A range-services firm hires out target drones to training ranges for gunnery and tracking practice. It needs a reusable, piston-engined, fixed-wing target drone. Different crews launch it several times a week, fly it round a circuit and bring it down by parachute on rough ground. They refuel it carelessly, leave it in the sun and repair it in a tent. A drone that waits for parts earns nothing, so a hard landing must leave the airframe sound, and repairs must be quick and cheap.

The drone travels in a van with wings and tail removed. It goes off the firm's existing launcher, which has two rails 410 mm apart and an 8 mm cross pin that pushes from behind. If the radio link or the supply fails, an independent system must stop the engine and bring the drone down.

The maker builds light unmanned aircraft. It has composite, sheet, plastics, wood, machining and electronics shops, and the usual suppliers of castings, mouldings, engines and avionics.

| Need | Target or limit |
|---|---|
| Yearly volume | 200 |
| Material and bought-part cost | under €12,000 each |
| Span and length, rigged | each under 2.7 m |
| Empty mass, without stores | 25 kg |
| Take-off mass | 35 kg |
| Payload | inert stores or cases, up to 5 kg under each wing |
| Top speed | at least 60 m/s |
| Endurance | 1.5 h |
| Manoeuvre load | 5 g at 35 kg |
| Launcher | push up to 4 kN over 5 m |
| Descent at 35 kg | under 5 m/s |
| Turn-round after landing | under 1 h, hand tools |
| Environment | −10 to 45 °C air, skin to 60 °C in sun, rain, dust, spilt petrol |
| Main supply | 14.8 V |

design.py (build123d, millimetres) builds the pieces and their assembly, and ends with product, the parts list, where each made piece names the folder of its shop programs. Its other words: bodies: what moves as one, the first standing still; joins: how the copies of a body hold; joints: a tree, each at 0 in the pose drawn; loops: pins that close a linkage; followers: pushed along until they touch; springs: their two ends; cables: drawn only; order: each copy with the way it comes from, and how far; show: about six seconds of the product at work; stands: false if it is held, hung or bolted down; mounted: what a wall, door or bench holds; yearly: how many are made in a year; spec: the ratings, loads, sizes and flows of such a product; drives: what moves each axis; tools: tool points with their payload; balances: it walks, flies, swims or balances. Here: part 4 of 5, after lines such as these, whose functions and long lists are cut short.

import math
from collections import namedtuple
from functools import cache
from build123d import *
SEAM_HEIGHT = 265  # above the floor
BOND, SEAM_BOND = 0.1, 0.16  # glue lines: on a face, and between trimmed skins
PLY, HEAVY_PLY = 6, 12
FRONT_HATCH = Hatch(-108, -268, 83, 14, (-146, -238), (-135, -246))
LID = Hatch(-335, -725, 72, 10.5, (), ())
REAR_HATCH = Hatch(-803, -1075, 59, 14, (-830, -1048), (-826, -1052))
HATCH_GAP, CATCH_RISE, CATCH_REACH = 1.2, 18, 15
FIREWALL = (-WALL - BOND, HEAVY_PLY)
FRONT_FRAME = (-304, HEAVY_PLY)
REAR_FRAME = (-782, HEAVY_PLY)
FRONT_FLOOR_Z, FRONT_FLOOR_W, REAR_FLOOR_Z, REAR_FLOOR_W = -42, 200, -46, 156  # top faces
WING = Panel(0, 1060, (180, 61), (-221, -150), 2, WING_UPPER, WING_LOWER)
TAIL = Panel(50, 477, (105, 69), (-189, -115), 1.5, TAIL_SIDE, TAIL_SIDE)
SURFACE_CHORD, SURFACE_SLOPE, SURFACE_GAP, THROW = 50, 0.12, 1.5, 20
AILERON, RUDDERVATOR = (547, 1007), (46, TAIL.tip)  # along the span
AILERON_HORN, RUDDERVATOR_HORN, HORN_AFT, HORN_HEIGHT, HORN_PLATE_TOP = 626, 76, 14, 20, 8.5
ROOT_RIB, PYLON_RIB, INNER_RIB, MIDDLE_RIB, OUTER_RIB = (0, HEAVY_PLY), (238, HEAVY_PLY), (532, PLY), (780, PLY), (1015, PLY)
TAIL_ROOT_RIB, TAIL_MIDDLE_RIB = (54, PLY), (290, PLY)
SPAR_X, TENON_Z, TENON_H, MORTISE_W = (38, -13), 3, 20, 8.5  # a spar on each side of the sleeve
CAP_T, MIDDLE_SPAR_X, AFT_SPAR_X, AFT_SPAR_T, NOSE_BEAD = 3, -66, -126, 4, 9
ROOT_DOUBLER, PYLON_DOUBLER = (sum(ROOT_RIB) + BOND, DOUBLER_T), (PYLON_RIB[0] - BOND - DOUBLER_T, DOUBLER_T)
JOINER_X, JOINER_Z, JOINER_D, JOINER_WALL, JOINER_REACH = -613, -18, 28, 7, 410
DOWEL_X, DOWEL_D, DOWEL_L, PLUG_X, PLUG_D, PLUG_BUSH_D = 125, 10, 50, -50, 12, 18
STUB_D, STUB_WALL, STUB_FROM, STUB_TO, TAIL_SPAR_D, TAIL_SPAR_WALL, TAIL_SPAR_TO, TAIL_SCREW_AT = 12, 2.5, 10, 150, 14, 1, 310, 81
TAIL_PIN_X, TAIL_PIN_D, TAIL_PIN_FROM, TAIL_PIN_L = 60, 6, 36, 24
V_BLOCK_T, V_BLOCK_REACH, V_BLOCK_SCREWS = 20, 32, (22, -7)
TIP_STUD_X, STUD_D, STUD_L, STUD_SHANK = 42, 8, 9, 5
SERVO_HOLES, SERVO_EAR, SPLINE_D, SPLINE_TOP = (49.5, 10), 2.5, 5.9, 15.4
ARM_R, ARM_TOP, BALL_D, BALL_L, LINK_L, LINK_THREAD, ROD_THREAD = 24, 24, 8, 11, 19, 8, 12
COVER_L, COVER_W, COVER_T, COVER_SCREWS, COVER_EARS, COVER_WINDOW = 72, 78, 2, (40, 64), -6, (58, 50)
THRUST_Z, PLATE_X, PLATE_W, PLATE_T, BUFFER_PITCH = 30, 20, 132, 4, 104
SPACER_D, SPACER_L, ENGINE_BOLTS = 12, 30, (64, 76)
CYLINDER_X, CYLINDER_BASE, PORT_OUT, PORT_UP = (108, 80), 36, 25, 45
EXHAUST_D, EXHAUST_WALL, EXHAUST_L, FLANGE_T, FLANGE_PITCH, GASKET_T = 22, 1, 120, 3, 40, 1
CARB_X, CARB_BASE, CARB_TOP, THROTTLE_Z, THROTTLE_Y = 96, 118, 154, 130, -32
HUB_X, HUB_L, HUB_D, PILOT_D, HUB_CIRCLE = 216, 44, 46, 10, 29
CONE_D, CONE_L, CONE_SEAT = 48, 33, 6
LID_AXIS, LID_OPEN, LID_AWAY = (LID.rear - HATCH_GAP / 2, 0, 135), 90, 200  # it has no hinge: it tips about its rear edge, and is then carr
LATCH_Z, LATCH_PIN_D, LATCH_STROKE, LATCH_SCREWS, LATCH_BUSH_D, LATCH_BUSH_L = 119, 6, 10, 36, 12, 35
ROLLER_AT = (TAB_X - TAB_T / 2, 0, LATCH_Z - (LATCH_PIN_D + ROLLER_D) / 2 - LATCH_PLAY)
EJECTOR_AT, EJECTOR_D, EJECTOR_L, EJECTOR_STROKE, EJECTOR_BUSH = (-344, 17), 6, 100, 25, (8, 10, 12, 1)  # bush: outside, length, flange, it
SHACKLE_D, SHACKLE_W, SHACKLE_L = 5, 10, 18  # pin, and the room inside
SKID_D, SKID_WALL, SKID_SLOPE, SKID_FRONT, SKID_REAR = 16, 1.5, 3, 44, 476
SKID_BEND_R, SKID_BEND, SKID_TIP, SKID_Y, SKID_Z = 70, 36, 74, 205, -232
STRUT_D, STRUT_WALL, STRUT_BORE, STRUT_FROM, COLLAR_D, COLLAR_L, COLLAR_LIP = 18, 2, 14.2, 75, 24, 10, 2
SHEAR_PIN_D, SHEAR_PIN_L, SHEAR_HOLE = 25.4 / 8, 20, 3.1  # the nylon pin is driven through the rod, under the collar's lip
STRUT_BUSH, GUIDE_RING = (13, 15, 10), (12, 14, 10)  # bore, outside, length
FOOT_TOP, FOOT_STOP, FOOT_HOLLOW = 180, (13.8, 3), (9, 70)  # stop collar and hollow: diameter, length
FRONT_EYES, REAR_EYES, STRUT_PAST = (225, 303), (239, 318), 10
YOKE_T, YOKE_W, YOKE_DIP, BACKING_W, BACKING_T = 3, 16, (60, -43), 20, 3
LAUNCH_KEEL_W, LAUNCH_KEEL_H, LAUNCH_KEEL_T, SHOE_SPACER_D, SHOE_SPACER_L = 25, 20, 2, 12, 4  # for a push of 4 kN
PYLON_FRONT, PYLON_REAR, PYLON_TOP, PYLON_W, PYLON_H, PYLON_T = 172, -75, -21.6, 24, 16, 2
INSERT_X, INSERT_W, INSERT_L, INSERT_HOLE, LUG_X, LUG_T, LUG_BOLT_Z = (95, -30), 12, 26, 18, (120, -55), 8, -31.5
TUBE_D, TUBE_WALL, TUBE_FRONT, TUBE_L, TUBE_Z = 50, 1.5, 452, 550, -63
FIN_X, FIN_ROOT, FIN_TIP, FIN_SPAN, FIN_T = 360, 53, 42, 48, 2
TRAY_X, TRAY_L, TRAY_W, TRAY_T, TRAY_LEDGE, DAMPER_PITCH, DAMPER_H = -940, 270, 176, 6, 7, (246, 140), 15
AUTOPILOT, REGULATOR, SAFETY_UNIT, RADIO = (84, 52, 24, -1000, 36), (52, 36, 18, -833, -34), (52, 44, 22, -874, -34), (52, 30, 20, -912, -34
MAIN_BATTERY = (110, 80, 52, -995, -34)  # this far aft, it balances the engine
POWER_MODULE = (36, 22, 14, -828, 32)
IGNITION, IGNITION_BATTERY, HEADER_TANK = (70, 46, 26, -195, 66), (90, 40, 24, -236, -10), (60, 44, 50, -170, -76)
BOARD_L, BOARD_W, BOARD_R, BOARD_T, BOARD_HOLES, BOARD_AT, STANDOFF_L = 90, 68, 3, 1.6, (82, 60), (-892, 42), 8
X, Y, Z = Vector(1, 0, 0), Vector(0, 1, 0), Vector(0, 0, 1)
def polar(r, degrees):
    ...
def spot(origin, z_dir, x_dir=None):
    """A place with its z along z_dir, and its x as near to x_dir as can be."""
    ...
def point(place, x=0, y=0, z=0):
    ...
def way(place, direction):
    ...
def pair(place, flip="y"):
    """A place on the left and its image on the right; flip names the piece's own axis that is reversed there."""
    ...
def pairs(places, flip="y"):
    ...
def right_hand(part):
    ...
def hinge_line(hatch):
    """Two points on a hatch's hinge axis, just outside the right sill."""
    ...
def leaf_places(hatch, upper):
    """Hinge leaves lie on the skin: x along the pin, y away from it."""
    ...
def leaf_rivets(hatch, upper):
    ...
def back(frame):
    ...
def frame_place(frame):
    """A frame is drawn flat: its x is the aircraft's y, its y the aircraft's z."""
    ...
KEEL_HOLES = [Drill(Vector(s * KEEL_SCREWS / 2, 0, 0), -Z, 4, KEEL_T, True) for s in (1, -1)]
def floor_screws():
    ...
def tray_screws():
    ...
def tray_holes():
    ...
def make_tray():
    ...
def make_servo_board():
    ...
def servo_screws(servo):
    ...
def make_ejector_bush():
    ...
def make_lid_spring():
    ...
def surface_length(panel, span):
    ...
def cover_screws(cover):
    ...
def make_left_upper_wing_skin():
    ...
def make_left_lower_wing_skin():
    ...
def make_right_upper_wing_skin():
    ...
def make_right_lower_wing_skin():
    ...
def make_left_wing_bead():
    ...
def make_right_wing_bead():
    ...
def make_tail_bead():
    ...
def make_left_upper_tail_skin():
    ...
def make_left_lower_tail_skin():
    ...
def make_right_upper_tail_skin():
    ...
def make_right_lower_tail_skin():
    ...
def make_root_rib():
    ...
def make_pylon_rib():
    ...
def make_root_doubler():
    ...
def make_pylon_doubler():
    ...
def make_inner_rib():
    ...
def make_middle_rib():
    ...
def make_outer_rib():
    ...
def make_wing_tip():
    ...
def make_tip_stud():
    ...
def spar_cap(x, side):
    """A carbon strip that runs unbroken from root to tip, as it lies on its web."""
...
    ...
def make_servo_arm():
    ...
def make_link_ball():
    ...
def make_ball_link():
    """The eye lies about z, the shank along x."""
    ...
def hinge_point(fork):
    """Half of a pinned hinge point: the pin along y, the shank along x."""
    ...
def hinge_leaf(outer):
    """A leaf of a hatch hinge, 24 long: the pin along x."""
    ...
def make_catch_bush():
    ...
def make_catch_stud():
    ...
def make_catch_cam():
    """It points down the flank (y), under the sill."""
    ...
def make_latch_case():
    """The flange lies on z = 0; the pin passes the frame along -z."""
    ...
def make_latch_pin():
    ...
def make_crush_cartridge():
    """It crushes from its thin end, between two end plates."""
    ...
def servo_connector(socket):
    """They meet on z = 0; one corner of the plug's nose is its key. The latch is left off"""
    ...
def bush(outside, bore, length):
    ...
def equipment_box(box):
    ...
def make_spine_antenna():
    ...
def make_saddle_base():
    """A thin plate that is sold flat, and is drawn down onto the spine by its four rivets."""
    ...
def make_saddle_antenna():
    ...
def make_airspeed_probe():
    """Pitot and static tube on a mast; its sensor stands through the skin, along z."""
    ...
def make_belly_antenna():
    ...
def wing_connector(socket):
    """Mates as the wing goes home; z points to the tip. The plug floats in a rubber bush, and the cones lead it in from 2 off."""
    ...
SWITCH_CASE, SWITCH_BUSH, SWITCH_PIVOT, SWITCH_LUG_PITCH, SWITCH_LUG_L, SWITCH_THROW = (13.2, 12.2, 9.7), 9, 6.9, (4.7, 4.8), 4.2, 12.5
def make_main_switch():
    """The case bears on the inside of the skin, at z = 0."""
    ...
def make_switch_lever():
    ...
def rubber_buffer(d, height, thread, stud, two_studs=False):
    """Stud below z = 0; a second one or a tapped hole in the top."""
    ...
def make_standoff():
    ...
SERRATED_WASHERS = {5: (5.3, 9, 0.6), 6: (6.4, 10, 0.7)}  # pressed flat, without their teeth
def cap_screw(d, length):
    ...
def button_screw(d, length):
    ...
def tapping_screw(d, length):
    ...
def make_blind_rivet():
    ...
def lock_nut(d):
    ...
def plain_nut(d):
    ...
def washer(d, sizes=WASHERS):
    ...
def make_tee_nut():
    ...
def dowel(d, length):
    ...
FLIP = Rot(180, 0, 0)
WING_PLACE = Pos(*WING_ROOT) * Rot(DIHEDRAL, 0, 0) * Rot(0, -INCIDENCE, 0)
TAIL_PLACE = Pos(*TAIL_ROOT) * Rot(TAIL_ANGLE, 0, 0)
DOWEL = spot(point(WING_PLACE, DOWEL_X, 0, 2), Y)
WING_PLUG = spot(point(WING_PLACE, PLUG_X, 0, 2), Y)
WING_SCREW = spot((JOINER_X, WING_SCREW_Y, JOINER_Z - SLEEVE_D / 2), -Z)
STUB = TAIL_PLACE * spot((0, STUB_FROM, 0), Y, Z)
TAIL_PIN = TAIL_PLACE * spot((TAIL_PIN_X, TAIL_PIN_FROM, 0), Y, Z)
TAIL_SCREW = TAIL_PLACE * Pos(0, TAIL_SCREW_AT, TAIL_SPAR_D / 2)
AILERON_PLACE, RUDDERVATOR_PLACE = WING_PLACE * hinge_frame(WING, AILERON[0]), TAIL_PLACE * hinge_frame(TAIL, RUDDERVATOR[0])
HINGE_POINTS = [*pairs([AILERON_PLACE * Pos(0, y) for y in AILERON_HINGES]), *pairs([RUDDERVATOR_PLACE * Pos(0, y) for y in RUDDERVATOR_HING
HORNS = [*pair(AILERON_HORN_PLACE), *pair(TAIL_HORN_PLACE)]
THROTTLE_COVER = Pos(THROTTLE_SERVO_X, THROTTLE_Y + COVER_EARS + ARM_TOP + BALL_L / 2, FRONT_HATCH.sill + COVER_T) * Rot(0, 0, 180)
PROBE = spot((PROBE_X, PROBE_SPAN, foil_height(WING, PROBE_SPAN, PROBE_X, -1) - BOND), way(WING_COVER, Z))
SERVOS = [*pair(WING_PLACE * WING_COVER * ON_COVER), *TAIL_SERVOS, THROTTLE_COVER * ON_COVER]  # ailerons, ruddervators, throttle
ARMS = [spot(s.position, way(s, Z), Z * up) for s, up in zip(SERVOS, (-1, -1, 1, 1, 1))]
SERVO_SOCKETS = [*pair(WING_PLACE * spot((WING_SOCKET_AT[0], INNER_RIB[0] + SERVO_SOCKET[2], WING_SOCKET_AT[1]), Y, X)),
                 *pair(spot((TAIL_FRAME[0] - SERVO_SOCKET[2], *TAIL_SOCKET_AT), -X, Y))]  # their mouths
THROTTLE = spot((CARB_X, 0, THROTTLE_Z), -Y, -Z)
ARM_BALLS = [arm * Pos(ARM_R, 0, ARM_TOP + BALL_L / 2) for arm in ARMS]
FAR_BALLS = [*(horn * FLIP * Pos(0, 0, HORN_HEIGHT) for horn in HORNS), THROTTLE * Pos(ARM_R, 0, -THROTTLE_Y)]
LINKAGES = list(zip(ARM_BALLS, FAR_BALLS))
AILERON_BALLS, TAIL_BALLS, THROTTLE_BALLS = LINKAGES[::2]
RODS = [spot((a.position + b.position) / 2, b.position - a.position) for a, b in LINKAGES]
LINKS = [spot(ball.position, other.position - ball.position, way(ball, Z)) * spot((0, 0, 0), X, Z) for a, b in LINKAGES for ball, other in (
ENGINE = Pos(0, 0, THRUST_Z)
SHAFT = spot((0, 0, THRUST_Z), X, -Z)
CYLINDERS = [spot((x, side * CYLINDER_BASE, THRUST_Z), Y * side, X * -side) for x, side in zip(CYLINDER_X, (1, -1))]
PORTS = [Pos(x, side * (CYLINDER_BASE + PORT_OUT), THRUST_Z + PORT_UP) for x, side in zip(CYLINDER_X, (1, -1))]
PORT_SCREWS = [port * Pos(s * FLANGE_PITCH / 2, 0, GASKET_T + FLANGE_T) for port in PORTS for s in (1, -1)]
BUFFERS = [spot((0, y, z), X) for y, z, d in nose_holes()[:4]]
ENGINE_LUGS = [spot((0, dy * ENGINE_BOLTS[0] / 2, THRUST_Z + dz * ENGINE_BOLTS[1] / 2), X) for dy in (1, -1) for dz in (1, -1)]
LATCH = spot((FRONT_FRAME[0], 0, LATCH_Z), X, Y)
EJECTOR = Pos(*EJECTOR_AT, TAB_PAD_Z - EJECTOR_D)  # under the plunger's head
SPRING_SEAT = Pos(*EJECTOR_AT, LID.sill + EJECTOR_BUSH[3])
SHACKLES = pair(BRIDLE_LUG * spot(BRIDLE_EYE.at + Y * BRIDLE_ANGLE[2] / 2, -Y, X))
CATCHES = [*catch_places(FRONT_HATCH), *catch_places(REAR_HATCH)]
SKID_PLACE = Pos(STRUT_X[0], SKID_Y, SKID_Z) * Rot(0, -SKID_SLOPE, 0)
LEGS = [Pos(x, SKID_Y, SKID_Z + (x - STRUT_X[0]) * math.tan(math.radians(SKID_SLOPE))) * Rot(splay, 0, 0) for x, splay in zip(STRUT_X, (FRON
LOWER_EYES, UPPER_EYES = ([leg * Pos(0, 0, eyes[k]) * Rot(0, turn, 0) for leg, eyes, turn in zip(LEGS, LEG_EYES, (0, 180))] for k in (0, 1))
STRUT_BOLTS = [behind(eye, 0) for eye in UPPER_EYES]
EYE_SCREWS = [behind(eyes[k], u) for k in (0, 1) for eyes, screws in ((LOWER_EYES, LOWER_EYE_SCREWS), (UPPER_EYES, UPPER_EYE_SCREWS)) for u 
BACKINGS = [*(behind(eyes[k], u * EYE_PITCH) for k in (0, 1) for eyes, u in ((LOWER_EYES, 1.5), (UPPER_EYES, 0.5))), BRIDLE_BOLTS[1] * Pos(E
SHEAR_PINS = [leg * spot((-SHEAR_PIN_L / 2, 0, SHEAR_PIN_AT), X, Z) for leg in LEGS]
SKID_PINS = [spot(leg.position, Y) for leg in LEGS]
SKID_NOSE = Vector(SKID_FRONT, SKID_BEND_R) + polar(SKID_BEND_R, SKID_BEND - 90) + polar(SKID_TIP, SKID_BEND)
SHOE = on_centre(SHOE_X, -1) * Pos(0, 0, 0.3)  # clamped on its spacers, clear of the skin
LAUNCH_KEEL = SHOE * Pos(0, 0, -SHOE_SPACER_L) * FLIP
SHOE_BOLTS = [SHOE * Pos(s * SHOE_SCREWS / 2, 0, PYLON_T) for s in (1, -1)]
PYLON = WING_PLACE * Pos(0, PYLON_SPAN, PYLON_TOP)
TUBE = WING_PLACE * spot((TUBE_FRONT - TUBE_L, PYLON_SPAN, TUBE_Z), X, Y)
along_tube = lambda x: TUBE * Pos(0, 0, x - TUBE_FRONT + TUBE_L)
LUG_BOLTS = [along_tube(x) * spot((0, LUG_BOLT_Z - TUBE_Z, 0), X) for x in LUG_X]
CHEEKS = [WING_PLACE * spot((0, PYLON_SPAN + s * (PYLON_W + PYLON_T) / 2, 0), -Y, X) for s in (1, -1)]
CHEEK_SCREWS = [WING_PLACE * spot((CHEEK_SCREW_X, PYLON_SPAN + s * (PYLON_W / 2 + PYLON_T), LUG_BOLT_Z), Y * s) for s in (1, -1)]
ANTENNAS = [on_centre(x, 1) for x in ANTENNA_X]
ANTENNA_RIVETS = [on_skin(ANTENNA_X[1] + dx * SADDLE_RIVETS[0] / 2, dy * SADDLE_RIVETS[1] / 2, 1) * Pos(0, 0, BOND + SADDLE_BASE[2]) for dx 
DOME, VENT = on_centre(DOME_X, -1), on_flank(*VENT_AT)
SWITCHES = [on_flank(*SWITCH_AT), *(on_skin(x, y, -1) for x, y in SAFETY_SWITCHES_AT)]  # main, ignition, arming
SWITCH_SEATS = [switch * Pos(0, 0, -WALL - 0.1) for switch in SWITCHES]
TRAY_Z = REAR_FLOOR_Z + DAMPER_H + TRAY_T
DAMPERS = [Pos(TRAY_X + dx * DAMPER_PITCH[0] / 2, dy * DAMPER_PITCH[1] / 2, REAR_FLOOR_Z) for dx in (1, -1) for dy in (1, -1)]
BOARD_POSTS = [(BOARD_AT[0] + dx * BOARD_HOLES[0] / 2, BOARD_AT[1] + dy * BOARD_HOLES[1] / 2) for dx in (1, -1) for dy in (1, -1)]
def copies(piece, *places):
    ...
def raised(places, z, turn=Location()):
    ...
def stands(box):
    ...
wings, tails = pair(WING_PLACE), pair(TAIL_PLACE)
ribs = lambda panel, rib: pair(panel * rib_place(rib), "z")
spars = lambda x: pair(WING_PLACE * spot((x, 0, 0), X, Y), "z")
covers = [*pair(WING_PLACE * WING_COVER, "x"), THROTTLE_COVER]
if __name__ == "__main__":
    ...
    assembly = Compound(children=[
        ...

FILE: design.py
        *copies(bush(LATCH_BUSH_D, LATCH_PIN_D + 0.04, LATCH_BUSH_L), LATCH * Pos(0, 0, -LATCH_BUSH_L)),  # Latch ball bush
        *copies(make_ejector_bush(), Pos(*EJECTOR_AT, LID.sill)),  # Ejector bush
        *copies(make_lid_spring(), SPRING_SEAT),  # Lid spring
        *copies(washer(EJECTOR_D), EJECTOR * FLIP),  # Ejector washer
        *copies(cap_screw(EJECTOR_D, EJECTOR_L), EJECTOR),  # Ejector plunger
        *copies(lock_nut(EJECTOR_D), SPRING_SEAT * Pos(0, 0, -EJECTOR_BUSH[1] - EJECTOR_STROKE) * FLIP),  # Ejector nut
        *copies(make_latch_case(), LATCH),  # Latch actuator case
        *copies(make_latch_pin(), LATCH),  # Latch actuator pin
        *copies(hinge_leaf(True), *leaf_places(FRONT_HATCH, False), *leaf_places(REAR_HATCH, False)),  # Hatch hinge fixed leaf
        *copies(hinge_leaf(False), *leaf_places(FRONT_HATCH, True), *leaf_places(REAR_HATCH, True)),  # Hatch hinge moving leaf
        *copies(make_blind_rivet(), *[s for upper in (False, True) for h in (FRONT_HATCH, REAR_HATCH) for s in leaf_rivets(h, upper)]),  # Hatch hinge rivet
        *copies(make_catch_bush(), *CATCHES),  # Hatch catch bush
        *copies(make_catch_stud(), *CATCHES),  # Hatch catch stud
        *copies(make_catch_cam(), *CATCHES),  # Hatch catch cam
        *copies(button_screw(2.5, 6), *raised(CATCHES, -CATCH_REACH - 2.4, FLIP)),  # Cam screw
        *copies(make_centre_sleeve(), spot((JOINER_X, -CENTRE_SLEEVE.length / 2, JOINER_Z), Y)),  # Centre sleeve
        *copies(make_wing_joiner(), spot((JOINER_X, -JOINER_REACH, JOINER_Z), Y, -Z)),  # Wing joiner
        *copies(make_left_root_fairing(), wings[0]),  # Left root fairing
        *copies(make_right_root_fairing(), wings[1]),  # Right root fairing
        *copies(make_left_upper_wing_skin(), wings[0]),  # Left upper wing skin
        *copies(make_left_lower_wing_skin(), wings[0]),  # Left lower wing skin
        *copies(make_right_upper_wing_skin(), wings[1]),  # Right upper wing skin
        *copies(make_right_lower_wing_skin(), wings[1]),  # Right lower wing skin
        *copies(make_root_rib(), *ribs(WING_PLACE, ROOT_RIB)),  # Root rib
        *copies(make_pylon_rib(), *ribs(WING_PLACE, PYLON_RIB)),  # Pylon rib
        *copies(make_root_doubler(), *ribs(WING_PLACE, ROOT_DOUBLER)),  # Root doubler
        *copies(make_pylon_doubler(), *ribs(WING_PLACE, PYLON_DOUBLER)),  # Pylon doubler
        *copies(make_inner_rib(), *ribs(WING_PLACE, INNER_RIB)),  # Inner rib
        *copies(make_middle_rib(), *ribs(WING_PLACE, MIDDLE_RIB)),  # Middle rib
        *copies(make_outer_rib(), *ribs(WING_PLACE, OUTER_RIB)),  # Outer rib
        *copies(make_wing_tip(), *ribs(WING_PLACE, (WING.tip - PLY, PLY))),  # Wing tip
        *copies(make_tip_stud(), *pair(WING_PLACE * spot((TIP_STUD_X, WING.tip, 1), Y))),  # Tip stud
        *copies(make_front_spar(), *spars(SPAR_X[0])),  # Front spar
        *copies(make_rear_spar(), *spars(SPAR_X[1])),  # Rear spar
        *copies(spar_cap(SPAR_X[0], 1), *spars(SPAR_X[0])),  # Front upper cap
        *copies(spar_cap(SPAR_X[0], -1), *spars(SPAR_X[0])),  # Front lower cap
        *copies(spar_cap(SPAR_X[1], 1), *spars(SPAR_X[1])),  # Rear upper cap
        *copies(spar_cap(SPAR_X[1], -1), *spars(SPAR_X[1])),  # Rear lower cap
        *copies(make_middle_spar(), *spars(MIDDLE_SPAR_X)),  # Middle spar
        *copies(make_aft_spar(), *spars(AFT_SPAR_X)),  # Aft spar
        *copies(wing_bed(1), wings[0]),  # Left upper wing bed
        *copies(wing_bed(-1), wings[0]),  # Left lower wing bed
        *copies(right_hand(wing_bed(1)), wings[1]),  # Right upper wing bed
        *copies(right_hand(wing_bed(-1)), wings[1]),  # Right lower wing bed
        *copies(make_left_wing_bead(), wings[0]),  # Left wing bead
        *copies(make_right_wing_bead(), wings[1]),  # Right wing bead
        *copies(make_airspeed_probe(), WING_PLACE * PROBE),  # Airspeed probe
        *copies(make_aileron_spar(), *pair(AILERON_PLACE, "z")),  # Aileron spar
        *copies(make_aileron(), *pair(AILERON_PLACE, "z")),  # Aileron
        *copies(make_wing_sleeve(), *pair(spot((JOINER_X, WING_SLEEVE_FROM, JOINER_Z), Y, -Z))),  # Wing sleeve
        *copies(dowel(DOWEL_D, DOWEL_L), *pair(DOWEL * Pos(0, 0, HEAVY_PLY - DOWEL_L))),  # Wing dowel
        *copies(wing_connector(True), *pair(WING_PLUG)),  # Wing socket
        *copies(wing_connector(False), *pair(WING_PLUG)),  # Wing plug
        *copies(bush(PLUG_BUSH_D, PLUG_D, HEAVY_PLY), *pair(WING_PLUG)),  # Wing plug bush
        *copies(button_screw(5, 30), *pair(WING_SCREW)),  # Wing screw with thread lock
        *copies(make_servo_doubler(), *raised(covers[:2], WING.wall + BOND)),  # Servo doubler
        *copies(make_left_upper_tail_skin(), tails[0]),  # Left upper tail skin
        *copies(make_left_lower_tail_skin(), tails[0]),  # Left lower tail skin

        *copies(make_right_upper_tail_skin(), tails[1]),  # Right upper tail skin
        *copies(make_right_lower_tail_skin(), tails[1]),  # Right lower tail skin
        *copies(make_tail_root_rib(), *ribs(TAIL_PLACE, TAIL_ROOT_RIB)),  # Tail root rib
        *copies(make_tail_middle_rib(), *ribs(TAIL_PLACE, TAIL_MIDDLE_RIB)),  # Tail middle rib
        *copies(make_tail_tip(), *ribs(TAIL_PLACE, (TAIL.tip - PLY, PLY))),  # Tail tip
        *copies(make_tail_bead(), *pair(TAIL_PLACE, "z")),  # Tail bead
        *copies(make_tail_spar(), *pair(STUB * Pos(0, 0, TAIL_ROOT_RIB[0] - STUB_FROM))),  # Tail spar
        *copies(make_tail_stub(), *pair(STUB)),  # Tail stub
        *copies(dowel(TAIL_PIN_D, TAIL_PIN_L), *pair(TAIL_PIN)),  # Tail pin
        *copies(button_screw(4, 12), *pair(TAIL_SCREW)),  # Tail screw
        *copies(make_tail_hinge_spar(), *pair(RUDDERVATOR_PLACE, "z")),  # Tail hinge spar
        *copies(make_tail_bed(), *pairs([RUDDERVATOR_PLACE * Pos(0, surface_length(TAIL, RUDDERVATOR) / 2) * turn for turn in (Location(), FLIP)])),  # Tail bed
        *copies(make_ruddervator(), *pair(RUDDERVATOR_PLACE, "z")),  # Ruddervator
        *copies(hinge_point(True), *HINGE_POINTS),  # Hinge point fork
        *copies(hinge_point(False), *HINGE_POINTS),  # Hinge point tongue
        *copies(make_servo_cover(), *covers),  # Servo cover
        *copies(make_servo_case(), *SERVOS),  # Servo case
        *copies(make_servo_output(), *SERVOS),  # Servo output
        *copies(servo_connector(True), *SERVO_SOCKETS),  # Servo socket
        *copies(servo_connector(False), *SERVO_SOCKETS),  # Servo plug
        *copies(make_servo_arm(), *ARMS),  # Servo arm
        *copies(button_screw(3, 12), *raised(ARMS, ARM_TOP)),  # Servo arm screw
        *copies(tapping_screw(2.9, 9.5), *[s for servo in SERVOS for s in servo_screws(servo)]),  # Servo screw
        *copies(tapping_screw(2.9, 13), *raised([s for c in covers[:2] for s in cover_screws(c)], -COVER_T, FLIP)),  # Cover screw
        *copies(tapping_screw(2.9, 9.5), *cover_screws(THROTTLE_COVER)),  # Throttle mount screw
        *copies(make_horn_post(), *raised(HORNS, 0, FLIP)),  # Horn post
        *copies(make_horn_plate(), *HORNS),  # Horn plate
        *copies(make_horn_sleeve(), *raised(HORNS, HORN_PLATE_TOP, FLIP)),  # Horn sleeve
        *copies(cap_screw(3, 40), *raised(HORNS, HORN_PLATE_TOP)),  # Horn screw
        *copies(lock_nut(3), *raised(FAR_BALLS[:4], BALL_L / 2)),  # Horn nut
        *copies(make_link_ball(), *[ball for balls in LINKAGES for ball in balls]),  # Link ball
        *copies(make_ball_link(), *LINKS),  # Ball link
        *copies(plain_nut(3), *[link * spot((LINK_L, 0, 0), X) for link in LINKS]),  # Link jam nut
        *copies(button_screw(3, 14), *raised([*ARM_BALLS, FAR_BALLS[4]], BALL_L / 2)),  # Link screw
        *copies(make_aileron_pushrod(), *RODS[:2]),  # Aileron pushrod
        *copies(make_tail_pushrod(), *RODS[2:4]),  # Tail pushrod
        *copies(make_throttle_rod(), RODS[4]),  # Throttle rod
        *copies(rubber_buffer(25, PLATE_X, 6, 18), *BUFFERS),  # Engine buffer
        *copies(make_tee_nut(), *raised(BUFFERS, back(FIREWALL), FLIP)),  # Tee nut
        *copies(make_engine_plate(), spot((PLATE_X, 0, THRUST_Z), X, Y)),  # Engine plate
        *copies(washer(6, SERRATED_WASHERS), *raised(BUFFERS, PLATE_X + PLATE_T)),  # Engine plate washer
        *copies(cap_screw(6, 10), *raised(BUFFERS, PLATE_X + PLATE_T + 0.7)),  # Engine plate screw
        *copies(make_engine_spacer(), *raised(ENGINE_LUGS, PLATE_X + PLATE_T)),  # Engine spacer
        *copies(washer(5), *raised(ENGINE_LUGS, PLATE_X, FLIP)),  # Engine washer
        *copies(cap_screw(5, 45), *raised(ENGINE_LUGS, PLATE_X - 1, FLIP)),  # Engine bolt
        *copies(make_crankcase(), ENGINE),  # Engine crankcase
        *copies(make_cylinder(), *CYLINDERS),  # Engine cylinder
        *copies(make_plug_cap(), *[spot(point(c, z=78), way(c, Z), X) for c in CYLINDERS]),  # Spark plug cap
        *copies(make_carburettor(), Pos(CARB_X, 0, CARB_BASE)),  # Carburettor
        *copies(make_throttle_lever(), THROTTLE),  # Throttle lever
        *copies(make_intake_elbow(), Pos(CARB_X, 0, CARB_TOP)),  # Intake elbow
        *copies(make_crankshaft(), SHAFT * Pos(0, 0, HUB_X)),  # Engine crankshaft
        *copies(make_exhaust_gasket(), *PORTS),  # Exhaust gasket
        *copies(make_exhaust_flange(), *raised(PORTS, GASKET_T)),  # Exhaust flange
        *copies(make_exhaust_stub(), *raised(PORTS, GASKET_T + FLANGE_T)),  # Exhaust stub
        *copies(washer(5, SERRATED_WASHERS), *PORT_SCREWS),  # Exhaust washer
        *copies(cap_screw(5, 12), *raised(PORT_SCREWS, 0.6)),  # Exhaust screw
        *copies(make_propeller(), SHAFT * Pos(0, 0, HUB_X + HUB_L / 2)),  # Propeller
        *copies(make_nose_cone(), SHAFT * Pos(0, 0, HUB_X + HUB_L)),  # Nose cone
        *copies(cap_screw(5, 60), *[SHAFT * Pos(polar(HUB_CIRCLE / 2, 60 * k)) * Pos(0, 0, HUB_X + HUB_L + CONE_SEAT) for k in range(6)]),  # Propeller screw
        *copies(make_front_strut(), *pair(LEGS[0] * Pos(0, 0, STRUT_FROM))),  # Front strut
        *copies(make_rear_strut(), *pair(LEGS[1] * Pos(0, 0, STRUT_FROM))),  # Rear strut
        *copies(make_strut_collar(), *pairs(raised(LEGS, STRUT_FROM))),  # Strut collar
        *copies(bush(STRUT_BUSH[1] + 0.04, STRUT_BUSH[0], STRUT_BUSH[2]), *pairs(raised(LEGS, STRUT_FROM))),  # Strut bush
        *copies(make_strut_foot(), *pairs(LEGS, "x")),  # Strut foot
        *copies(bush(GUIDE_RING[1], GUIDE_RING[0], GUIDE_RING[2]), *pairs(raised(LEGS, FOOT_RING_AT))),  # Guide ring
        *copies(make_crush_cartridge(), *pairs(raised(LEGS, FOOT_TOP))),  # Crush cartridge
        *copies(dowel(SHEAR_PIN_D, SHEAR_PIN_L), *pairs(SHEAR_PINS)),  # Shear pin
        *copies(strut_plug(FRONT_EYES), *pair(LEGS[0] * Pos(0, 0, FRONT_EYES[1]))),  # Front strut plug
        *copies(strut_plug(REAR_EYES), *pair(LEGS[1] * Pos(0, 0, REAR_EYES[1]))),  # Rear strut plug
        *copies(make_front_yoke(), frame_place((back(FRONT_FRAME), YOKE_T))),  # Front yoke
        *copies(make_rear_yoke(), frame_place((REAR_FRAME[0] + YOKE_T, YOKE_T))),  # Rear yoke
        *copies(strut_eye(LOWER_EYE_SCREWS), *pairs(LOWER_EYES, "z")),  # Lower strut eye
        *copies(strut_eye(UPPER_EYE_SCREWS), *pairs(UPPER_EYES, "z")),  # Upper strut eye
        *copies(make_backing_plate(), *pairs(BACKINGS)),  # Backing plate
        *copies(cap_screw(5, 30), *pairs(raised(EYE_SCREWS, BACKING_T))),  # Strut eye screw
        *copies(cap_screw(5, 45), *pairs(raised(STRUT_BOLTS, BACKING_T))),  # Strut bolt
        *copies(make_skid(), *pair(SKID_PLACE)),  # Skid
        *copies(make_skid_plug(), *pairs([SKID_PLACE * spot((SKID_NOSE.X, 0, SKID_NOSE.Y), (polar(1, SKID_BEND).X, 0, polar(1, SKID_BEND).Y)),
                                          SKID_PLACE * spot((-SKID_REAR, 0, 0), -X)])),  # Skid plug
        *copies(button_screw(5, 25), *pairs(raised(SKID_PINS, SKID_D / 2))),  # Skid bolt
        *copies(lock_nut(5), *pairs(raised(SKID_PINS, -SKID_D / 2, FLIP))),  # Skid nut
        *copies(make_launch_shoe(), SHOE * FLIP),  # Launch shoe
        *copies(make_launch_keel(), LAUNCH_KEEL),  # Launch keel
        *copies(make_push_plate(), frame_place(PUSH_PLATE)),  # Push plate
        *copies(bush(SHOE_SPACER_D, 6.4, SHOE_SPACER_L), *raised(SHOE_BOLTS, -PYLON_T, FLIP)),  # Shoe spacer
        *copies(cap_screw(6, 20), *SHOE_BOLTS),  # Shoe bolt
        *copies(make_shoe_bar(), LAUNCH_KEEL * Pos(0, 0, LAUNCH_KEEL_T)),  # Shoe bar
        *copies(make_pylon_insert(), *pairs([PYLON * Pos(x, 0) for x in INSERT_X])),  # Pylon insert
        *copies(make_pylon(), *pair(PYLON * Pos(PYLON_MIDDLE, 0))),  # Pylon
        *copies(cap_screw(5, 12), *pairs([PYLON * Pos(x, 0, -PYLON_T) * FLIP for x in INSERT_X])),  # Pylon screw
        *copies(make_pylon_cheek(), *pairs(CHEEKS, "z")),  # Pylon cheek
        *copies(button_screw(4, 10), *pairs(CHEEK_SCREWS)),  # Cheek screw
        *copies(lock_nut(4), *pairs(raised(CHEEK_SCREWS, -2 * PYLON_T, FLIP))),  # Cheek nut
        *copies(make_finned_tube(), *pair(TUBE, "x")),  # Finned tube
        *copies(make_tube_fin(), *pairs([along_tube(FIN_X) * Rot(0, 0, 45 + 90 * k) * spot((0, TUBE_D / 2, 0), -X, Z) for k in range(4)], "z")),  # Tube fin
        *copies(make_tube_lug(), *pairs([along_tube(x) for x in LUG_X], "x")),  # Tube lug
        *copies(cap_screw(4, 30), *pairs(raised(LUG_BOLTS, PYLON_W / 2))),  # Lug bolt
        *copies(lock_nut(4), *pairs(raised(LUG_BOLTS, -PYLON_W / 2, FLIP))),  # Lug nut
        *copies(make_tube_nose(), *pair(along_tube(TUBE_FRONT))),  # Tube nose
        *copies(make_tube_tail(), *pair(TUBE * FLIP)),  # Tube tail
        *copies(button_screw(3, 6), *pairs([TUBE * spot(h.at, -h.along) for h in FINNED_TUBE.holes])),  # Tube screw with thread lock
        *copies(make_spine_antenna(), ANTENNAS[0]),  # Spine antenna
        *copies(make_saddle_base(), ANTENNAS[1]),  # Saddle antenna base
        *copies(make_saddle_antenna(), ANTENNAS[1]),  # Saddle antenna
        *copies(make_blind_rivet(), *ANTENNA_RIVETS),  # Antenna rivet
        *copies(make_belly_antenna(), DOME),  # Belly antenna
        *copies(make_main_switch(), SWITCH_SEATS[0]),  # Main switch
        *copies(make_switch_lever(), SWITCH_SEATS[0] * Pos(0, 0, SWITCH_PIVOT)),  # Main switch lever
        *copies(make_main_switch(), *SWITCH_SEATS[1:]),  # Safety switch
        *copies(make_switch_lever(), *raised(SWITCH_SEATS[1:], SWITCH_PIVOT)),  # Safety switch lever
        *copies(plain_nut(6), *SWITCHES),  # Switch nut
        *copies(rubber_buffer(15, DAMPER_H, 4, 10, True), *DAMPERS),  # Tray damper
        *copies(plain_nut(4), *raised(DAMPERS, -PLY, FLIP), *raised(DAMPERS, DAMPER_H + TRAY_T)),  # Damper nut with thread lock
        *copies(make_tray(), Pos(0, 0, TRAY_Z - TRAY_T)),  # Equipment tray
        *copies(make_standoff(), *[Pos(x, y, TRAY_Z) for x, y in BOARD_POSTS]),  # Board standoff
        *copies(make_servo_board(), Pos(*BOARD_AT, TRAY_Z + STANDOFF_L)),  # Servo board
        *copies(button_screw(3, 6), *[Pos(x, y, TRAY_Z + STANDOFF_L + BOARD_T) for x, y in BOARD_POSTS]),  # Board screw
        *copies(equipment_box(AUTOPILOT), stands(AUTOPILOT)),  # Autopilot
        *copies(equipment_box(REGULATOR), stands(REGULATOR)),  # Servo regulator
        *copies(equipment_box(SAFETY_UNIT), stands(SAFETY_UNIT)),  # Safety unit
        *copies(equipment_box(RADIO), stands(RADIO)),  # Radio modem
        *copies(equipment_box(MAIN_BATTERY), stands(MAIN_BATTERY)),  # Main battery
        *copies(equipment_box(POWER_MODULE), stands(POWER_MODULE)),  # Power module
        *copies(button_screw(3, 8), *[Pos(x, y, TRAY_Z + 2) for x, y in tray_screws()]),  # Equipment screw
        *copies(equipment_box(IGNITION), stands(IGNITION)),  # Ignition module
        *copies(equipment_box(IGNITION_BATTERY), stands(IGNITION_BATTERY)),  # Ignition battery
        *copies(equipment_box(HEADER_TANK), stands(HEADER_TANK)),  # Header tank
        *copies(tapping_screw(2.9, 9.5), *[Pos(x, y, FRONT_FLOOR_Z + 2) for x, y in floor_screws()]),  # Floor screw
        *copies(tapping_screw(2.9, 13), *[LATCH * Pos(s * LATCH_SCREWS / 2, 0, 2.5) for s in (1, -1)]),  # Latch screw
    ])


# ---------------------------------------------------------------- the product

def world(at):
    return [round(v, 3) for v in Vector(at) + Z * SEAM_HEIGHT]


def heading(direction):
    return [round(v, 5) for v in Vector(direction).normalized()]


def each(name, *numbers):
    return [f"{name}-{k}" for k in numbers]


def run(name, first, last):
    return each(name, *range(first, last + 1))


def of_side(name, side, count=1):
    """The copies of a piece on the left (0) or the right (1)."""
    return run(name, side * count + 1, side * count + count)


def made(material, finish, *names, **more):
    return {name: {"folder": name.lower().replace(" ", "_"), "material": material, "finish": finish, **more} for name in names}


def bought(what, *names, **more):
    return {name: {"bought": what, **more} for name in names}


def thread(d, start, end, male=False, pitch=None):
    return {"male": male, "d": d, "pitch": pitch or {2.5: 0.45, 3: 0.5, 4: 0.7, 5: 0.8, 6: 1}[d], "from": list(start), "to": list(end)}


def tapped(holes, wall=None):
    return [thread(h.d, h.at, h.at + h.along * (wall or h.depth)) for h in holes if h.tap]


def rod_threads(balls):
    return [thread(3, Z * end * rod_length(balls) / 2, Z * end * (rod_length(balls) / 2 - ROD_THREAD), True) for end in (1, -1)]


SIDES, HANDS = ("left", "right"), ("Left", "Right")
ORANGE, GOLD, STEEL, BRONZE = "#f5620f paint", "#c9a560 aluminium", "stainless steel", "#7d6845 aluminium"
ENGINE_UNIT = "flat-twin two-stroke petrol motor 170 cc, 10.8 kW at 8000 rpm, with carburettor and Hall sensor"
SERVO_UNIT = "low-profile digital servo 7.4 V 4 A, metal gears, 3.2 N m, 0.15 s/60 deg"
LATCH_UNIT = "linear actuator with hardened and ground release pin 6 mm, 7.4 V 0.5 A, stroke 10 mm, 50 N"
SERVO_CONNECTOR = "latching servo connector, plug and socket, 3 gold contacts, 5 A"
SWITCH_UNIT = "sealed toggle switch with locking lever, two poles, centre off, 3 A, bush M6 x 0.75"
SADDLE_UNIT = "low-profile saddle antenna on a base for four rivets"
ENGINE_REAR = PLATE_X + PLATE_T + SPACER_L

PIECES = {
    **made("ABS", ORANGE, "Lower shell", "Upper shell", "Nose cap", "Tail cap", "Tail cover", "Front hatch", "Parachute lid", "Rear hatch",
           *(f"{hand} {face} {panel} skin" for hand in HANDS for face in ("upper", "lower") for panel in ("wing", "tail")), "Servo cover"),
    **made("ABS", "dark grey plastic", "Parachute tub", "Lid tongue", "Lid tab"),
    **made("ABS", "black plastic", "Horn post", "Horn plate", "Longeron", "Front batten", "Rear batten"),
    **made("plywood", "plywood", "Firewall", "Nose frame", "Front frame", "Tank cradle", "Wing frame", "Rear frame", "Bay frame", "Boom frame", "Pin frame",
           "Tail frame", "Stern frame", "Wing bearer", "Fairlead block", "Front floor", "Rear floor", "Tail servo plate", "Root rib", "Pylon rib",
           "Inner rib", "Middle rib", "Outer rib", "Front spar", "Rear spar", "Middle spar", "Aft spar", "Servo doubler", "Tail root rib", "Tail middle rib"),
    **made("plywood", "#3a1408 paint", "Front sill", "Lid sill", "Rear sill"),
    **made("plywood", ORANGE, "Left root fairing", "Right root fairing", "Wing tip", "Tail tip"),
    **made("spruce", ORANGE, "Aileron", "Ruddervator", "Aileron spar", "Tail hinge spar"),
    **made("HDPE", "white plastic", "Fuel tank"),
    **made("phenolic laminate", "#8a5a2a plastic", "Equipment tray", threads=tapped(tray_holes())),
    **made("FR4", "green plastic", "Servo board"),
    **made("aluminium 7075-T6", "aluminium", "Wing joiner",
           threads=[t for h in JOINER.holes for deep in (0, JOINER_D - JOINER_WALL) for t in tapped([h._replace(at=h.at + h.along * deep)], JOINER_WALL)]),
    **made("aluminium 7075-T6", "aluminium", "Tail spar"),
    **made("alloy steel 42CrMo4", "zinc steel", "Tail stub",
           threads=[t for h in TAIL_STUB.holes for deep in (0, STUB_D - STUB_WALL) for t in tapped([h._replace(at=h.at + h.along * deep)], STUB_WALL)]),
    **made("aluminium 6061-T6", "aluminium", "Keel bar", threads=tapped(KEEL_HOLES)),
    **made("aluminium 6061-T6", "aluminium", "Front strut plug", "Rear strut plug", threads=tapped(STRUT_PLUG_HOLES)),
    **made("aluminium 6061-T6", "aluminium", "Lower strut eye", threads=tapped(eye_holes(LOWER_EYE_SCREWS))),
    **made("aluminium 6061-T6", "aluminium", "Upper strut eye", threads=tapped(eye_holes(UPPER_EYE_SCREWS))),
    **made("aluminium 6061-T6", "aluminium", "Shoe bar", threads=tapped(SHOE_BAR_HOLES)),
    **made("aluminium 6061-T6", "aluminium", "V block", threads=[thread(4, (0, z, 0), (0, z, V_BLOCK_T)) for z in V_BLOCK_SCREWS]),
    **made("aluminium 6061-T6", "aluminium", "Pylon insert", threads=tapped(INSERT_HOLES)),
    **made("aluminium 6061-T6", "aluminium", "Centre sleeve", "Wing sleeve", "Horn sleeve", "Front yoke", "Rear yoke", "Launch keel", "Root doubler",
           "Pylon doubler", "Tip stud", "Backing plate", "Push plate", "Bridle lug", "Fairlead"),
    **made("aluminium 6061-T6", GOLD, "Engine plate", "Engine spacer", "Nose cone", "Finned tube", "Tube fin", "Tube lug"),
    **made("aluminium 6061-T6", GOLD, "Tube nose", "Tube tail", threads=tapped(PLUG_HOLES, (PLUG_SEAT - PLUG_BORE) / 2)),
    **made("aluminium 5052-H32", GOLD, "Pylon", "Pylon cheek", "Launch shoe"),
    **made("stainless steel 304", ORANGE, "Fuel vent"),
    **made("alloy steel 42CrMo4", "#b89a5e steel", "Skid", "Front strut", "Rear strut", "Strut foot"),  # yellow zinc
    **made("aluminium 6061-T6", GOLD, "Strut collar", "Skid plug"),
    **made("stainless steel 304", "#9a7442 steel", "Exhaust stub", "Exhaust flange"),
    **made("stainless steel 304", STEEL, "Aileron pushrod", threads=rod_threads(AILERON_BALLS)),
    **made("stainless steel 304", STEEL, "Tail pushrod", threads=rod_threads(TAIL_BALLS)),
    **made("stainless steel 304", STEEL, "Throttle rod", threads=rod_threads(THROTTLE_BALLS)),
    **made("spring steel", "blackened steel", "Lid spring"),

    **bought(ENGINE_UNIT, "Engine crankcase", material="aluminium", finish=BRONZE, grams=1450,
             threads=[thread(5, (ENGINE_REAR, p.position.Y, p.position.Z - THRUST_Z), (ENGINE_REAR + 10, p.position.Y, p.position.Z - THRUST_Z)) for p in ENGINE_LUGS]),
    **bought(ENGINE_UNIT, "Engine cylinder", material="aluminium", finish=BRONZE, grams=770,
             threads=[thread(5, (s * FLANGE_PITCH / 2, PORT_UP, PORT_OUT), (s * FLANGE_PITCH / 2, PORT_UP - 13, PORT_OUT)) for s in (1, -1)]),
    **bought(ENGINE_UNIT, "Engine crankshaft", material="steel", finish=GOLD, grams=680,
             threads=[thread(5, polar(HUB_CIRCLE / 2, 60 * k), polar(HUB_CIRCLE / 2, 60 * k) - Z * 13) for k in range(6)]),
    **bought(ENGINE_UNIT, "Carburettor", material="aluminium", finish="#8f7a45 aluminium", grams=140),
    **bought(ENGINE_UNIT, "Throttle lever", material="steel", finish="brass", grams=14, threads=[thread(3, (ARM_R, 0, -THROTTLE_Y - BALL_L / 2), (ARM_R, 0, -THROTTLE_Y - BALL_L / 2 - 2.5))]),
    **bought(ENGINE_UNIT, "Intake elbow", material="PA6", finish="black plastic", grams=35),
    **bought(ENGINE_UNIT, "Spark plug cap", material="steel", finish=GOLD, grams=35),
    **bought("exhaust gasket, graphite 1.2 mm, holes 40 apart", "Exhaust gasket", material="graphite", finish="dark grey paint", grams=1.5),
    **bought("two-blade beech propeller 22 x 28, balanced, bore 10, drilled for six screws", "Propeller", material="beech", finish="#e8900f paint", grams=215),
    **bought(SERVO_UNIT, "Servo case", material="aluminium", finish="black plastic", grams=58),

    **bought(SERVO_UNIT, "Servo output", material="steel", finish="steel", grams=2, threads=[thread(3, Z * SPLINE_TOP, Z * (SPLINE_TOP - 5))]),
    **bought("aluminium servo arm 25T, 24 mm, M3", "Servo arm", material="aluminium", finish="black aluminium", grams=3, threads=[thread(3, (ARM_R, 0, ARM_TOP), (ARM_R, 0, ARM_TOP - 3))]),
    **bought("aluminium ball link M3", "Link ball", material="brass", finish="brass", grams=1.5),
    **bought("aluminium ball link M3", "Ball link", material="aluminium", finish="black aluminium", grams=1.5, threads=[thread(3, X * LINK_L, X * (LINK_L - LINK_THREAD - 1.5))]),
    **bought("pinned hinge point 4.8 mm", "Hinge point fork", "Hinge point tongue", material="PA6", finish="#f5620f plastic", grams=0.6),
    **bought("butt hinge 24 x 26, aluminium", "Hatch hinge fixed leaf", "Hatch hinge moving leaf", material="aluminium", finish="#e0560e paint", grams=1),
    **bought("blind rivet 2.4 x 6, dome, aluminium, grip 2 to 4", "Hatch hinge rivet", "Antenna rivet", material="aluminium", finish="#e0560e paint", grams=0.18, set=True),
    **bought("quarter-turn catch 8 mm with detent", "Hatch catch bush", material="stainless steel", finish="#c84a10 paint", grams=2.3),
    **bought("quarter-turn catch 8 mm with detent", "Hatch catch stud", material="stainless steel", finish="#c84a10 paint", grams=2.6,
             threads=[thread(2.5, Z * (-CATCH_REACH - 2.2), Z * (7 - CATCH_REACH))]),
    **bought("cam 24 mm for quarter-turn catch", "Hatch catch cam", material="stainless steel", finish=STEEL, grams=3.6),
    **bought(LATCH_UNIT, "Latch actuator case", material="aluminium", finish="black plastic", grams=40),
    **bought(LATCH_UNIT, "Latch actuator pin", material="stainless steel", finish=STEEL, grams=11),
    **bought("linear ball bush 6 x 12 x 35, long, sealed, 324 N", "Latch ball bush", material="bearing steel", finish="ground steel", grams=16),
    **bought("BEARING 684", "Roller inner ring", "Latch roller"),
    **bought("recovery parachute for 45 kg at 5 m/s, reefed by a slider, packed in its bag with pilot chute and bridle", "Parachute pack", material="fabric", finish="#d8d2c0 fabric", grams=2500),
    **bought("flanged plain bush 6 x 8 x 10, flange 12, plastic", "Ejector bush", material="acetal (POM)", finish="dark grey plastic", grams=0.4),
    **bought("flanged nylon bush 6 x 8 x 4, flange 12", "Drain ferrule", material="PA6", finish="dark grey plastic", grams=0.2),
    **bought("wrapped plain bush 13 x 15 x 10, steel lined with bronze and PTFE, dry", "Strut bush", material="steel", finish="zinc steel", grams=3.2),
    **bought("plain bush 12 x 14 x 10, plastic with PTFE, dry", "Guide ring", material="acetal (POM)", finish="dark grey plastic", grams=0.6),
    **bought("crush cartridge 14 x 90, tapered aluminium honeycomb with end plates, 1.4 to 2.2 kN over 63 mm", "Crush cartridge", material="aluminium", finish="aluminium", grams=6),
    **bought("nylon shear pin 1/8 inch x 20, 700 N", "Shear pin", material="PA6", finish="black plastic", grams=0.2),
    **bought("aluminium round spacer M6 x 4, plain, outside 12", "Shoe spacer", material="aluminium", finish="aluminium", grams=0.9),
    **bought("pultruded carbon strip 6 x 3, by the metre", "Front upper cap", "Front lower cap", "Rear upper cap", "Rear lower cap", material="carbon fibre", finish="black plastic", grams=29),
    **bought("epoxy resin, thickened with cotton flock and microspheres", "Left wing bead", "Right wing bead", material="resin", finish="#e6dcc0 plastic", grams=50),
    **bought("epoxy resin, thickened with cotton flock and microspheres", "Tail bead", material="resin", finish="#e6dcc0 plastic", grams=14),
    **bought("elastic polyurethane adhesive sealant, 50 Shore A, 400 % stretch", "Left upper wing bed", "Left lower wing bed", "Right upper wing bed", "Right lower wing bed",
             material="polyurethane resin", finish="dark grey plastic", grams=42),
    **bought("elastic polyurethane adhesive sealant, 50 Shore A, 400 % stretch", "Tail bed", material="polyurethane resin", finish="dark grey plastic", grams=5),
    **{name: {"bought": "polysulphide fuel tank sealant, brushed", "material": "polysulphide", "finish": "dark grey plastic", "grams": grams}
       for name, grams in (("Front bay liner", 30), ("Stopper bay liner", 14), ("Tank bay liner", 30), ("Sump bay liner", 16))},
    **bought("oval quick link 4 mm, stainless, working load 280 kg", "Riser link", material="stainless steel", finish=STEEL, grams=12),
    **bought("D shackle 5 mm, stainless, working load 250 kg", "Shackle", material="stainless steel", finish=STEEL, grams=11,
             threads=[thread(SHACKLE_D, Z * -SHACKLE_W / 2, Z * (-SHACKLE_W / 2 - SHACKLE_D))]),
    **bought("D shackle 5 mm, stainless, working load 250 kg", "Shackle pin", material="stainless steel", finish=STEEL, grams=4,
             threads=[thread(SHACKLE_D, Z * -SHACKLE_W / 2, Z * (-SHACKLE_W / 2 - SHACKLE_D), True)]),
    **bought("expanding petrol tank stopper 25 mm with two tubes", "Tank stopper", material="rubber FKM", finish="black rubber", grams=18),
    **bought("weighted petrol pickup with sintered filter", "Fuel pickup", material="brass", finish="brass", grams=16),
    **bought("push-in tank elbow, bush 8 mm, hose 3 mm", "Tank vent elbow", material="rubber FKM", finish="black rubber", grams=2),
    **bought("brass reducing tee, spigot 6 mm, two nipples for 3 mm hose", "Vent tee", material="brass", finish="brass", grams=6),
    **bought("self-adhesive sponge strip 6 x 6, closed-cell NBR", "Tank pad", material="foam", finish="black rubber", grams=3),
    **bought("sponge tube 30 x 6, closed-cell NBR", "Saddle pad", material="foam", finish="black rubber", grams=14),
    **bought("bulkhead quick coupling for petrol, self-sealing, nipple for 3 mm hose", "Fuel coupling", material="acetal (POM)", finish="#e6cfa0 plastic", grams=8, threads=[thread(10, (0, 0, 0), (0, 0, -24), True, 1)]),
    **bought("bubble-trap tank 100 ml with felt filter", "Header tank", material="HDPE", finish="white plastic", grams=60),
    **bought("rubber grommet 6 x 9", "Grommet", material="rubber NBR", finish="black rubber", grams=1),
    **bought("split rubber grommet 5 x 16", "Split grommet", material="rubber NBR", finish="black rubber", grams=3),
    **bought("soft rubber bush 12 x 18 x 12, 40 Shore A", "Wing plug bush", material="rubber CR", finish="black rubber", grams=2.2),
    **bought("rubber buffer mount 25 x 20 M6, stud 18 mm and tapped hole, chloroprene 70 Shore A", "Engine buffer", material="rubber CR", finish="black rubber", grams=28,
             threads=[thread(6, (0, 0, 0), (0, 0, -18), True), thread(6, Z * PLATE_X, Z * (PLATE_X - 6))]),
    **bought("rubber buffer mount 15 x 15 M4, two studs 10 mm", "Tray damper", material="rubber NR", finish="black rubber", grams=8,
             threads=[thread(4, (0, 0, 0), (0, 0, -10), True), thread(4, Z * DAMPER_H, Z * (DAMPER_H + 10), True)]),
    **bought("tee nut M6 x 9, four prongs, steel", "Tee nut", material="steel", finish="zinc steel", grams=4, threads=[thread(6, Z * -7.7, Z * 1.3)]),
    **bought("hexagon standoff M3 x 8, male and female", "Board standoff", material="brass", finish="brass", grams=2,
             threads=[thread(3, (0, 0, 0), (0, 0, -6), True), thread(3, Z * STANDOFF_L, Z * (STANDOFF_L - 6))]),
    **bought("blind-mate round socket 12 mm, 7 poles, 7 A", "Wing socket", material="PA6", finish="black plastic", grams=6),
    **bought("blind-mate round plug 12 mm, 7 poles, 7 A", "Wing plug", material="PA6", finish="black plastic", grams=5),
    **bought(SERVO_CONNECTOR, "Servo socket", material="PA6", finish="black plastic", grams=2),
    **bought(SERVO_CONNECTOR, "Servo plug", material="PA6", finish="black plastic", grams=1),
    **bought("autopilot 5 V 2 W, two supply inputs, with inertial unit, compass and satellite receiver", "Autopilot", material="aluminium", finish="dark grey paint", grams=180),
    **bought("pitot-static probe with airspeed and altitude sensor, 5 V, CAN bus", "Airspeed probe", material="aluminium", finish="aluminium", grams=24),
    **bought("power module 14.8 V to 5 V 1.5 A and 7.4 V 1 A, with fuses, enable input and pack voltage output", "Power module", material="aluminium", finish="#2050a0 paint", grams=25),
    **bought("switching regulator 14.8 V to 7.4 V 25 A, with fuse and enable input", "Servo regulator", material="aluminium", finish="#2050a0 paint", grams=80),
    **bought("flight termination unit with own receiver and cell, arming and pack voltage inputs, relay outputs 7.4 V 5 A", "Safety unit", material="aluminium", finish="#c0281e paint", grams=130),
    **bought("radio modem 7.4 V 4 W", "Radio modem", material="aluminium", finish="dark grey paint", grams=110),
    **bought("twin ignition module 7.4 V 1 A, sealed and shielded, with plug-in leads", "Ignition module", material="aluminium", finish="aluminium", grams=190),
    **bought("lithium-ion pack 14.8 V 9 Ah 20 A with protection board and thermistor", "Main battery", material="ABS", finish="#204080 plastic", grams=900),
    **bought("lithium-ion pack 7.4 V 3 Ah with protection board and thermistor", "Ignition battery", material="ABS", finish="#204080 plastic", grams=190),
    **bought("low-profile antenna, base for bonding", "Spine antenna", material="ABS", finish="black plastic", grams=15),
    **bought(SADDLE_UNIT, "Saddle antenna", material="ABS", finish="black plastic", grams=10),
    **bought(SADDLE_UNIT, "Saddle antenna base", material="aluminium", finish=ORANGE, grams=7),
    **bought("dome antenna 80 mm, base for bonding", "Belly antenna", material="ABS", finish="#7a5420 plastic", grams=110),
    **bought(SWITCH_UNIT, "Main switch", "Safety switch", material="brass", finish="black plastic", grams=4.4, threads=[thread(6, (0, 0, 0), Z * SWITCH_BUSH, True, 0.75)]),
    **bought(SWITCH_UNIT, "Main switch lever", "Safety switch lever", material="brass", finish="chrome", grams=1.6),
    # Screws and plain nuts that have no lock nut or serrated washer go in with thread lock; where they bear on ABS, with a nylon patch
    **bought("ISO4035 M3", "Link jam nut"), **bought("ISO4035 M6x0.75", "Switch nut"), **bought("ISO4035 M10x1", "Coupling nut"),
    **bought("ISO2338 10x50", "Wing dowel"), **bought("ISO2338 6x24", "Tail pin"), **bought("ISO2338 4x18", "Roller axle"),
    **bought("ISO4762 M3x40", "Horn screw"),
    **bought("ISO4762 M4x16", "V block screw"), **bought("ISO4762 M4x30", "Lug bolt"), **bought("ISO4762 M6x100", "Ejector plunger"),
    **bought("ISO4762 M5x12", "Exhaust screw", "Pylon screw"), **bought("ISO4762 M6x20", "Shoe bolt"), **bought("ISO4762 M5x30", "Strut eye screw", "Bridle lug bolt"),
    **bought("ISO4762 M5x45", "Engine bolt", "Strut bolt"), **bought("ISO4762 M5x60", "Propeller screw"), **bought("ISO4762 M6x10", "Engine plate screw"),
    **bought("ISO7380 M2.5x6", "Cam screw"), **bought("ISO7380 M3x6", "Tube screw with thread lock", "Board screw"), **bought("ISO7380 M3x8", "Equipment screw"),
    **bought("ISO7380 M3x12", "Servo arm screw"), **bought("ISO7380 M3x14", "Link screw"), **bought("ISO7380 M4x8", "Tail cover screw"), **bought("ISO7380 M4x10", "Cheek screw"),
    **bought("ISO7380 M4x12", "Tail screw"), **bought("ISO7380 M5x25", "Skid bolt"), **bought("ISO7380 M5x30", "Wing screw with thread lock"),
    **bought("TAPPING 2.9x13", "Cover screw", "Latch screw"), **bought("TAPPING 2.9x9.5", "Servo screw", "Floor screw", "Throttle mount screw", "Tub screw"),
    **bought("ISO10511 M3", "Horn nut"), **bought("ISO10511 M4", "Lug nut", "Cheek nut"), **bought("ISO4032 M4", "Damper nut with thread lock"),
    **bought("ISO7040 M5", "Skid nut", "Bridle lug nut"), **bought("ISO7040 M6", "Ejector nut"),
    **bought("ISO7089 M4", "V block washer"), **bought("ISO7089 M5", "Engine washer"), **bought("ISO7089 M6", "Ejector washer"),
    **bought("serrated safety washer M5, 9 x 0.6", "Exhaust washer", material="stainless steel", finish=STEEL, grams=0.2),
    **bought("serrated safety washer M6, 10 x 0.7", "Engine plate washer", material="stainless steel", finish=STEEL, grams=0.3),
}

# Each of the five servos works its axis through an arm, a rod and two ball links
AXES = ("left aileron", "right aileron", "left ruddervator", "right ruddervator", "throttle")
SURFACES = [*each("Aileron", 1, 2), *each("Ruddervator", 1, 2)]
SURFACE_PLACES = [*pair(AILERON_PLACE), *pair(RUDDERVATOR_PLACE)]
PUSHRODS = [*each("Aileron pushrod", 1, 2), *each("Tail pushrod", 1, 2), "Throttle rod-1"]
HATCHES = {"front hatch": FRONT_HATCH, "rear hatch": REAR_HATCH}
SWITCH_PARTS = {"main switch": ["Main switch lever-1", "Main switch-1"], "ignition switch": ["Safety switch lever-1", "Safety switch-1"],
                "arming switch": ["Safety switch lever-2", "Safety switch-2"]}
THROTTLE_THROW, HATCH_OPEN = 37.5, 180

BODIES = {
    "airframe": ["Lower shell-1"],
    "propeller": ["Engine crankshaft-1", "Propeller-1", "Nose cone-1", *run("Propeller screw", 1, 6)],
    **{axis: [SURFACES[k], *of_side("Hinge point tongue", k, 3), *(f"Horn {part}-{k + 1}" for part in ("post", "plate", "sleeve", "screw", "nut")), f"Link ball-{2 * k + 2}"]
       for k, axis in enumerate(AXES[:4])},
    "throttle": ["Throttle lever-1", "Link ball-10", "Link screw-6"],
    **{f"{axis} servo": [*(f"{name}-{k + 1}" for name in ("Servo output", "Servo arm", "Servo arm screw", "Link screw")), f"Link ball-{2 * k + 1}"] for k, axis in enumerate(AXES)},
    **{f"{axis} rod": [PUSHRODS[k], *of_side("Ball link", k, 2), *of_side("Link jam nut", k, 2)] for k, axis in enumerate(AXES)},
    "parachute lid": ["Parachute lid-1", "Lid tongue-1", "Lid tab-1", "Roller axle-1", "Roller inner ring-1"],
    "latch roller": ["Latch roller-1"],
    **{f"{side} shackle": [f"Shackle-{n}", f"Shackle pin-{n}"] for n, side in enumerate(SIDES, 1)},
    "lid ejector": ["Ejector plunger-1", "Ejector washer-1", "Ejector nut-1"],
    "lid latch": ["Latch actuator pin-1"],
    **{name: [lever] for name, (lever, _) in SWITCH_PARTS.items()},
    **{name: [f"{name.capitalize()}-1", *of_side("Hatch hinge moving leaf", k, 2), *of_side("Hatch hinge rivet", k + 2, 4), *of_side("Hatch catch bush", k, 2)] for k, name in enumerate(HATCHES)},
    **{f"catch {k}": [f"Hatch catch stud-{k}", f"Hatch catch cam-{k}", f"Cam screw-{k}"] for k in range(1, 5)},
}


def joint(name, at, axis, limits=None, on="airframe", kind="hinge", **more):
    return {"name": name, "type": kind, "on": on, "moves": name, "at": world(at), "axis": heading(axis), **({"range": limits} if limits else {}), **more}


JOINTS = [
    joint("propeller", point(SHAFT, z=HUB_X), X),
    *(joint(axis, place.position, way(place, -Y), [-THROW, THROW]) for axis, place in zip(AXES, SURFACE_PLACES)),
    joint("throttle", THROTTLE.position, Y, [-THROTTLE_THROW, THROTTLE_THROW]),  # from idle to full: the rod pulls the butterfly open
    *(joint(f"{axis} servo", servo.position, way(servo, Z)) for axis, servo in zip(AXES, SERVOS)),  # 60 degrees each way, of which the rods use part
    *(joint(f"{axis} rod", a.position, b.position - a.position, on=f"{axis} servo", kind="ball") for axis, (a, b) in zip(AXES, LINKAGES)),
    *(joint(name, point(seat, z=SWITCH_PIVOT), way(seat, Y), [-SWITCH_THROW, SWITCH_THROW], holds_by=parts) for (name, parts), seat in zip(SWITCH_PARTS.items(), SWITCH_SEATS)),
    joint("lid latch", LATCH.position, X, [0, LATCH_STROKE], kind="slide"),
    joint("parachute lid", LID_AXIS, Z, {"turn": [0, LID_OPEN], "slide": [0, LID_AWAY]}, kind="turn-slide", about=heading(-Y), loose=True,
          after={"lid latch": LATCH_STROKE, "parachute lid.turn": LID_OPEN}, holds_by=["Latch actuator pin-1", "Latch roller-1"]),
    joint("latch roller", ROLLER_AT, Y, on="parachute lid"),
    *(joint(f"{side} shackle", shackle.position, Y, slack=True) for side, shackle in zip(SIDES, SHACKLES)),
    joint("lid ejector", EJECTOR.position, Z, [0, EJECTOR_STROKE], kind="slide"),
    *(joint(name, hinge_line(hatch)[0], hinge_line(hatch)[0] - hinge_line(hatch)[1], [0, HATCH_OPEN], after={f"catch {2 * k + i}": 90 for i in (1, 2)}, holds_by="hand")
      for k, (name, hatch) in enumerate(HATCHES.items())),
    *(joint(f"catch {k + 1}", catch.position, way(catch, Z * (-1) ** k), [0, 90], on=list(HATCHES)[k // 2], holds_by=[f"Hatch catch stud-{k + 1}", f"Hatch catch bush-{k + 1}"]) for k, catch in enumerate(CATCHES)),
]


def joined(how, first, *others):
    return [[first, other, how] for other in others]


def wing_joins(k):
    upper, lower = (f"{HANDS[k]} {face} wing skin-1" for face in ("upper", "lower"))
    inside = [f"{name}-{k + 1}" for name in ("Root rib", "Pylon rib", "Inner rib", "Middle rib", "Outer rib", "Front spar", "Rear spar", "Aileron spar", "Wing tip")]
    root, pylon_rib, *_, front_spar, rear_spar, aileron_spar, tip = inside
    beds = [f"{HANDS[k]} {face} wing bed-1" for face in ("upper", "lower")]
    on_both_skins, middle_spar, aft_spar = [tip, f"{HANDS[k]} wing bead-1"], f"Middle spar-{k + 1}", f"Aft spar-{k + 1}"
    return [*joined("glue", lower, upper, *on_both_skins, f"Servo doubler-{k + 1}"), *joined("glue", upper, *on_both_skins), *joined("glue", tip, f"Tip stud-{k + 1}"),
            *(join for bed, skin in zip(beds, (upper, lower)) for join in joined("glue", bed, skin, *inside[:5], aileron_spar, middle_spar, aft_spar)),
            *(join for spar in (front_spar, rear_spar, middle_spar) for join in joined("glue", spar, *inside[:5])), *joined("glue", aft_spar, *inside[:3]),
            *(join for place, spar in (("Front", front_spar), ("Rear", rear_spar)) for face, bed in zip(("upper", "lower"), beds)
              for join in joined("glue", f"{place} {face} cap-{k + 1}", spar, bed)),
            *joined("glue", inside[2], f"Servo socket-{k + 1}"),
            *(join for name, rib in (("Root", root), ("Pylon", pylon_rib)) for join in joined("glue", f"{name} doubler-{k + 1}", rib, front_spar, rear_spar, f"Wing sleeve-{k + 1}")),
            *joined("glue", root, *(f"{name}-{k + 1}" for name in ("Wing sleeve", "Wing dowel", "Wing plug bush"))), [f"Wing plug bush-{k + 1}", f"Wing plug-{k + 1}", "glue"],
            *joined("glue", f"Pylon-{k + 1}", *of_side("Pylon cheek", k, 2)),
            *joined("glue", pylon_rib, f"Wing sleeve-{k + 1}", *of_side("Pylon insert", k, 2)),
            *joined("glue", aileron_spar, *of_side("Hinge point fork", k, 3)), *joined("glue", SURFACES[k], *of_side("Hinge point tongue", k, 3)),
            *joined("glue", f"{HANDS[k]} root fairing-1", "Lower shell-1", "Centre sleeve-1", f"Wing socket-{k + 1}"),
            *joined("weld", f"Finned tube-{k + 1}", *of_side("Tube fin", k, 4), *of_side("Tube lug", k, 2))]


def tail_joins(k):
    upper, lower = (f"{HANDS[k]} {face} tail skin-1" for face in ("upper", "lower"))
    inside = [f"{name}-{k + 1}" for name in ("Tail root rib", "Tail middle rib", "Tail hinge spar", "Tail tip", "Tail bead")]
    on_both_skins = [*inside[:2], *inside[3:]]
    return [*joined("glue", lower, upper, *on_both_skins), *joined("glue", upper, *on_both_skins), *joined("glue", f"Tail spar-{k + 1}", *inside[:2]),
            *(join for bed, skin in zip(of_side("Tail bed", k, 2), (upper, lower)) for join in joined("glue", bed, skin, inside[2])),
            *joined("glue", inside[0], f"Tail pin-{k + 1}"), *joined("glue", "V block-1", f"Tail stub-{k + 1}"),
            *joined("glue", inside[2], *of_side("Hinge point fork", k + 2, 3)), *joined("glue", SURFACES[k + 2], *of_side("Hinge point tongue", k + 2, 3))]
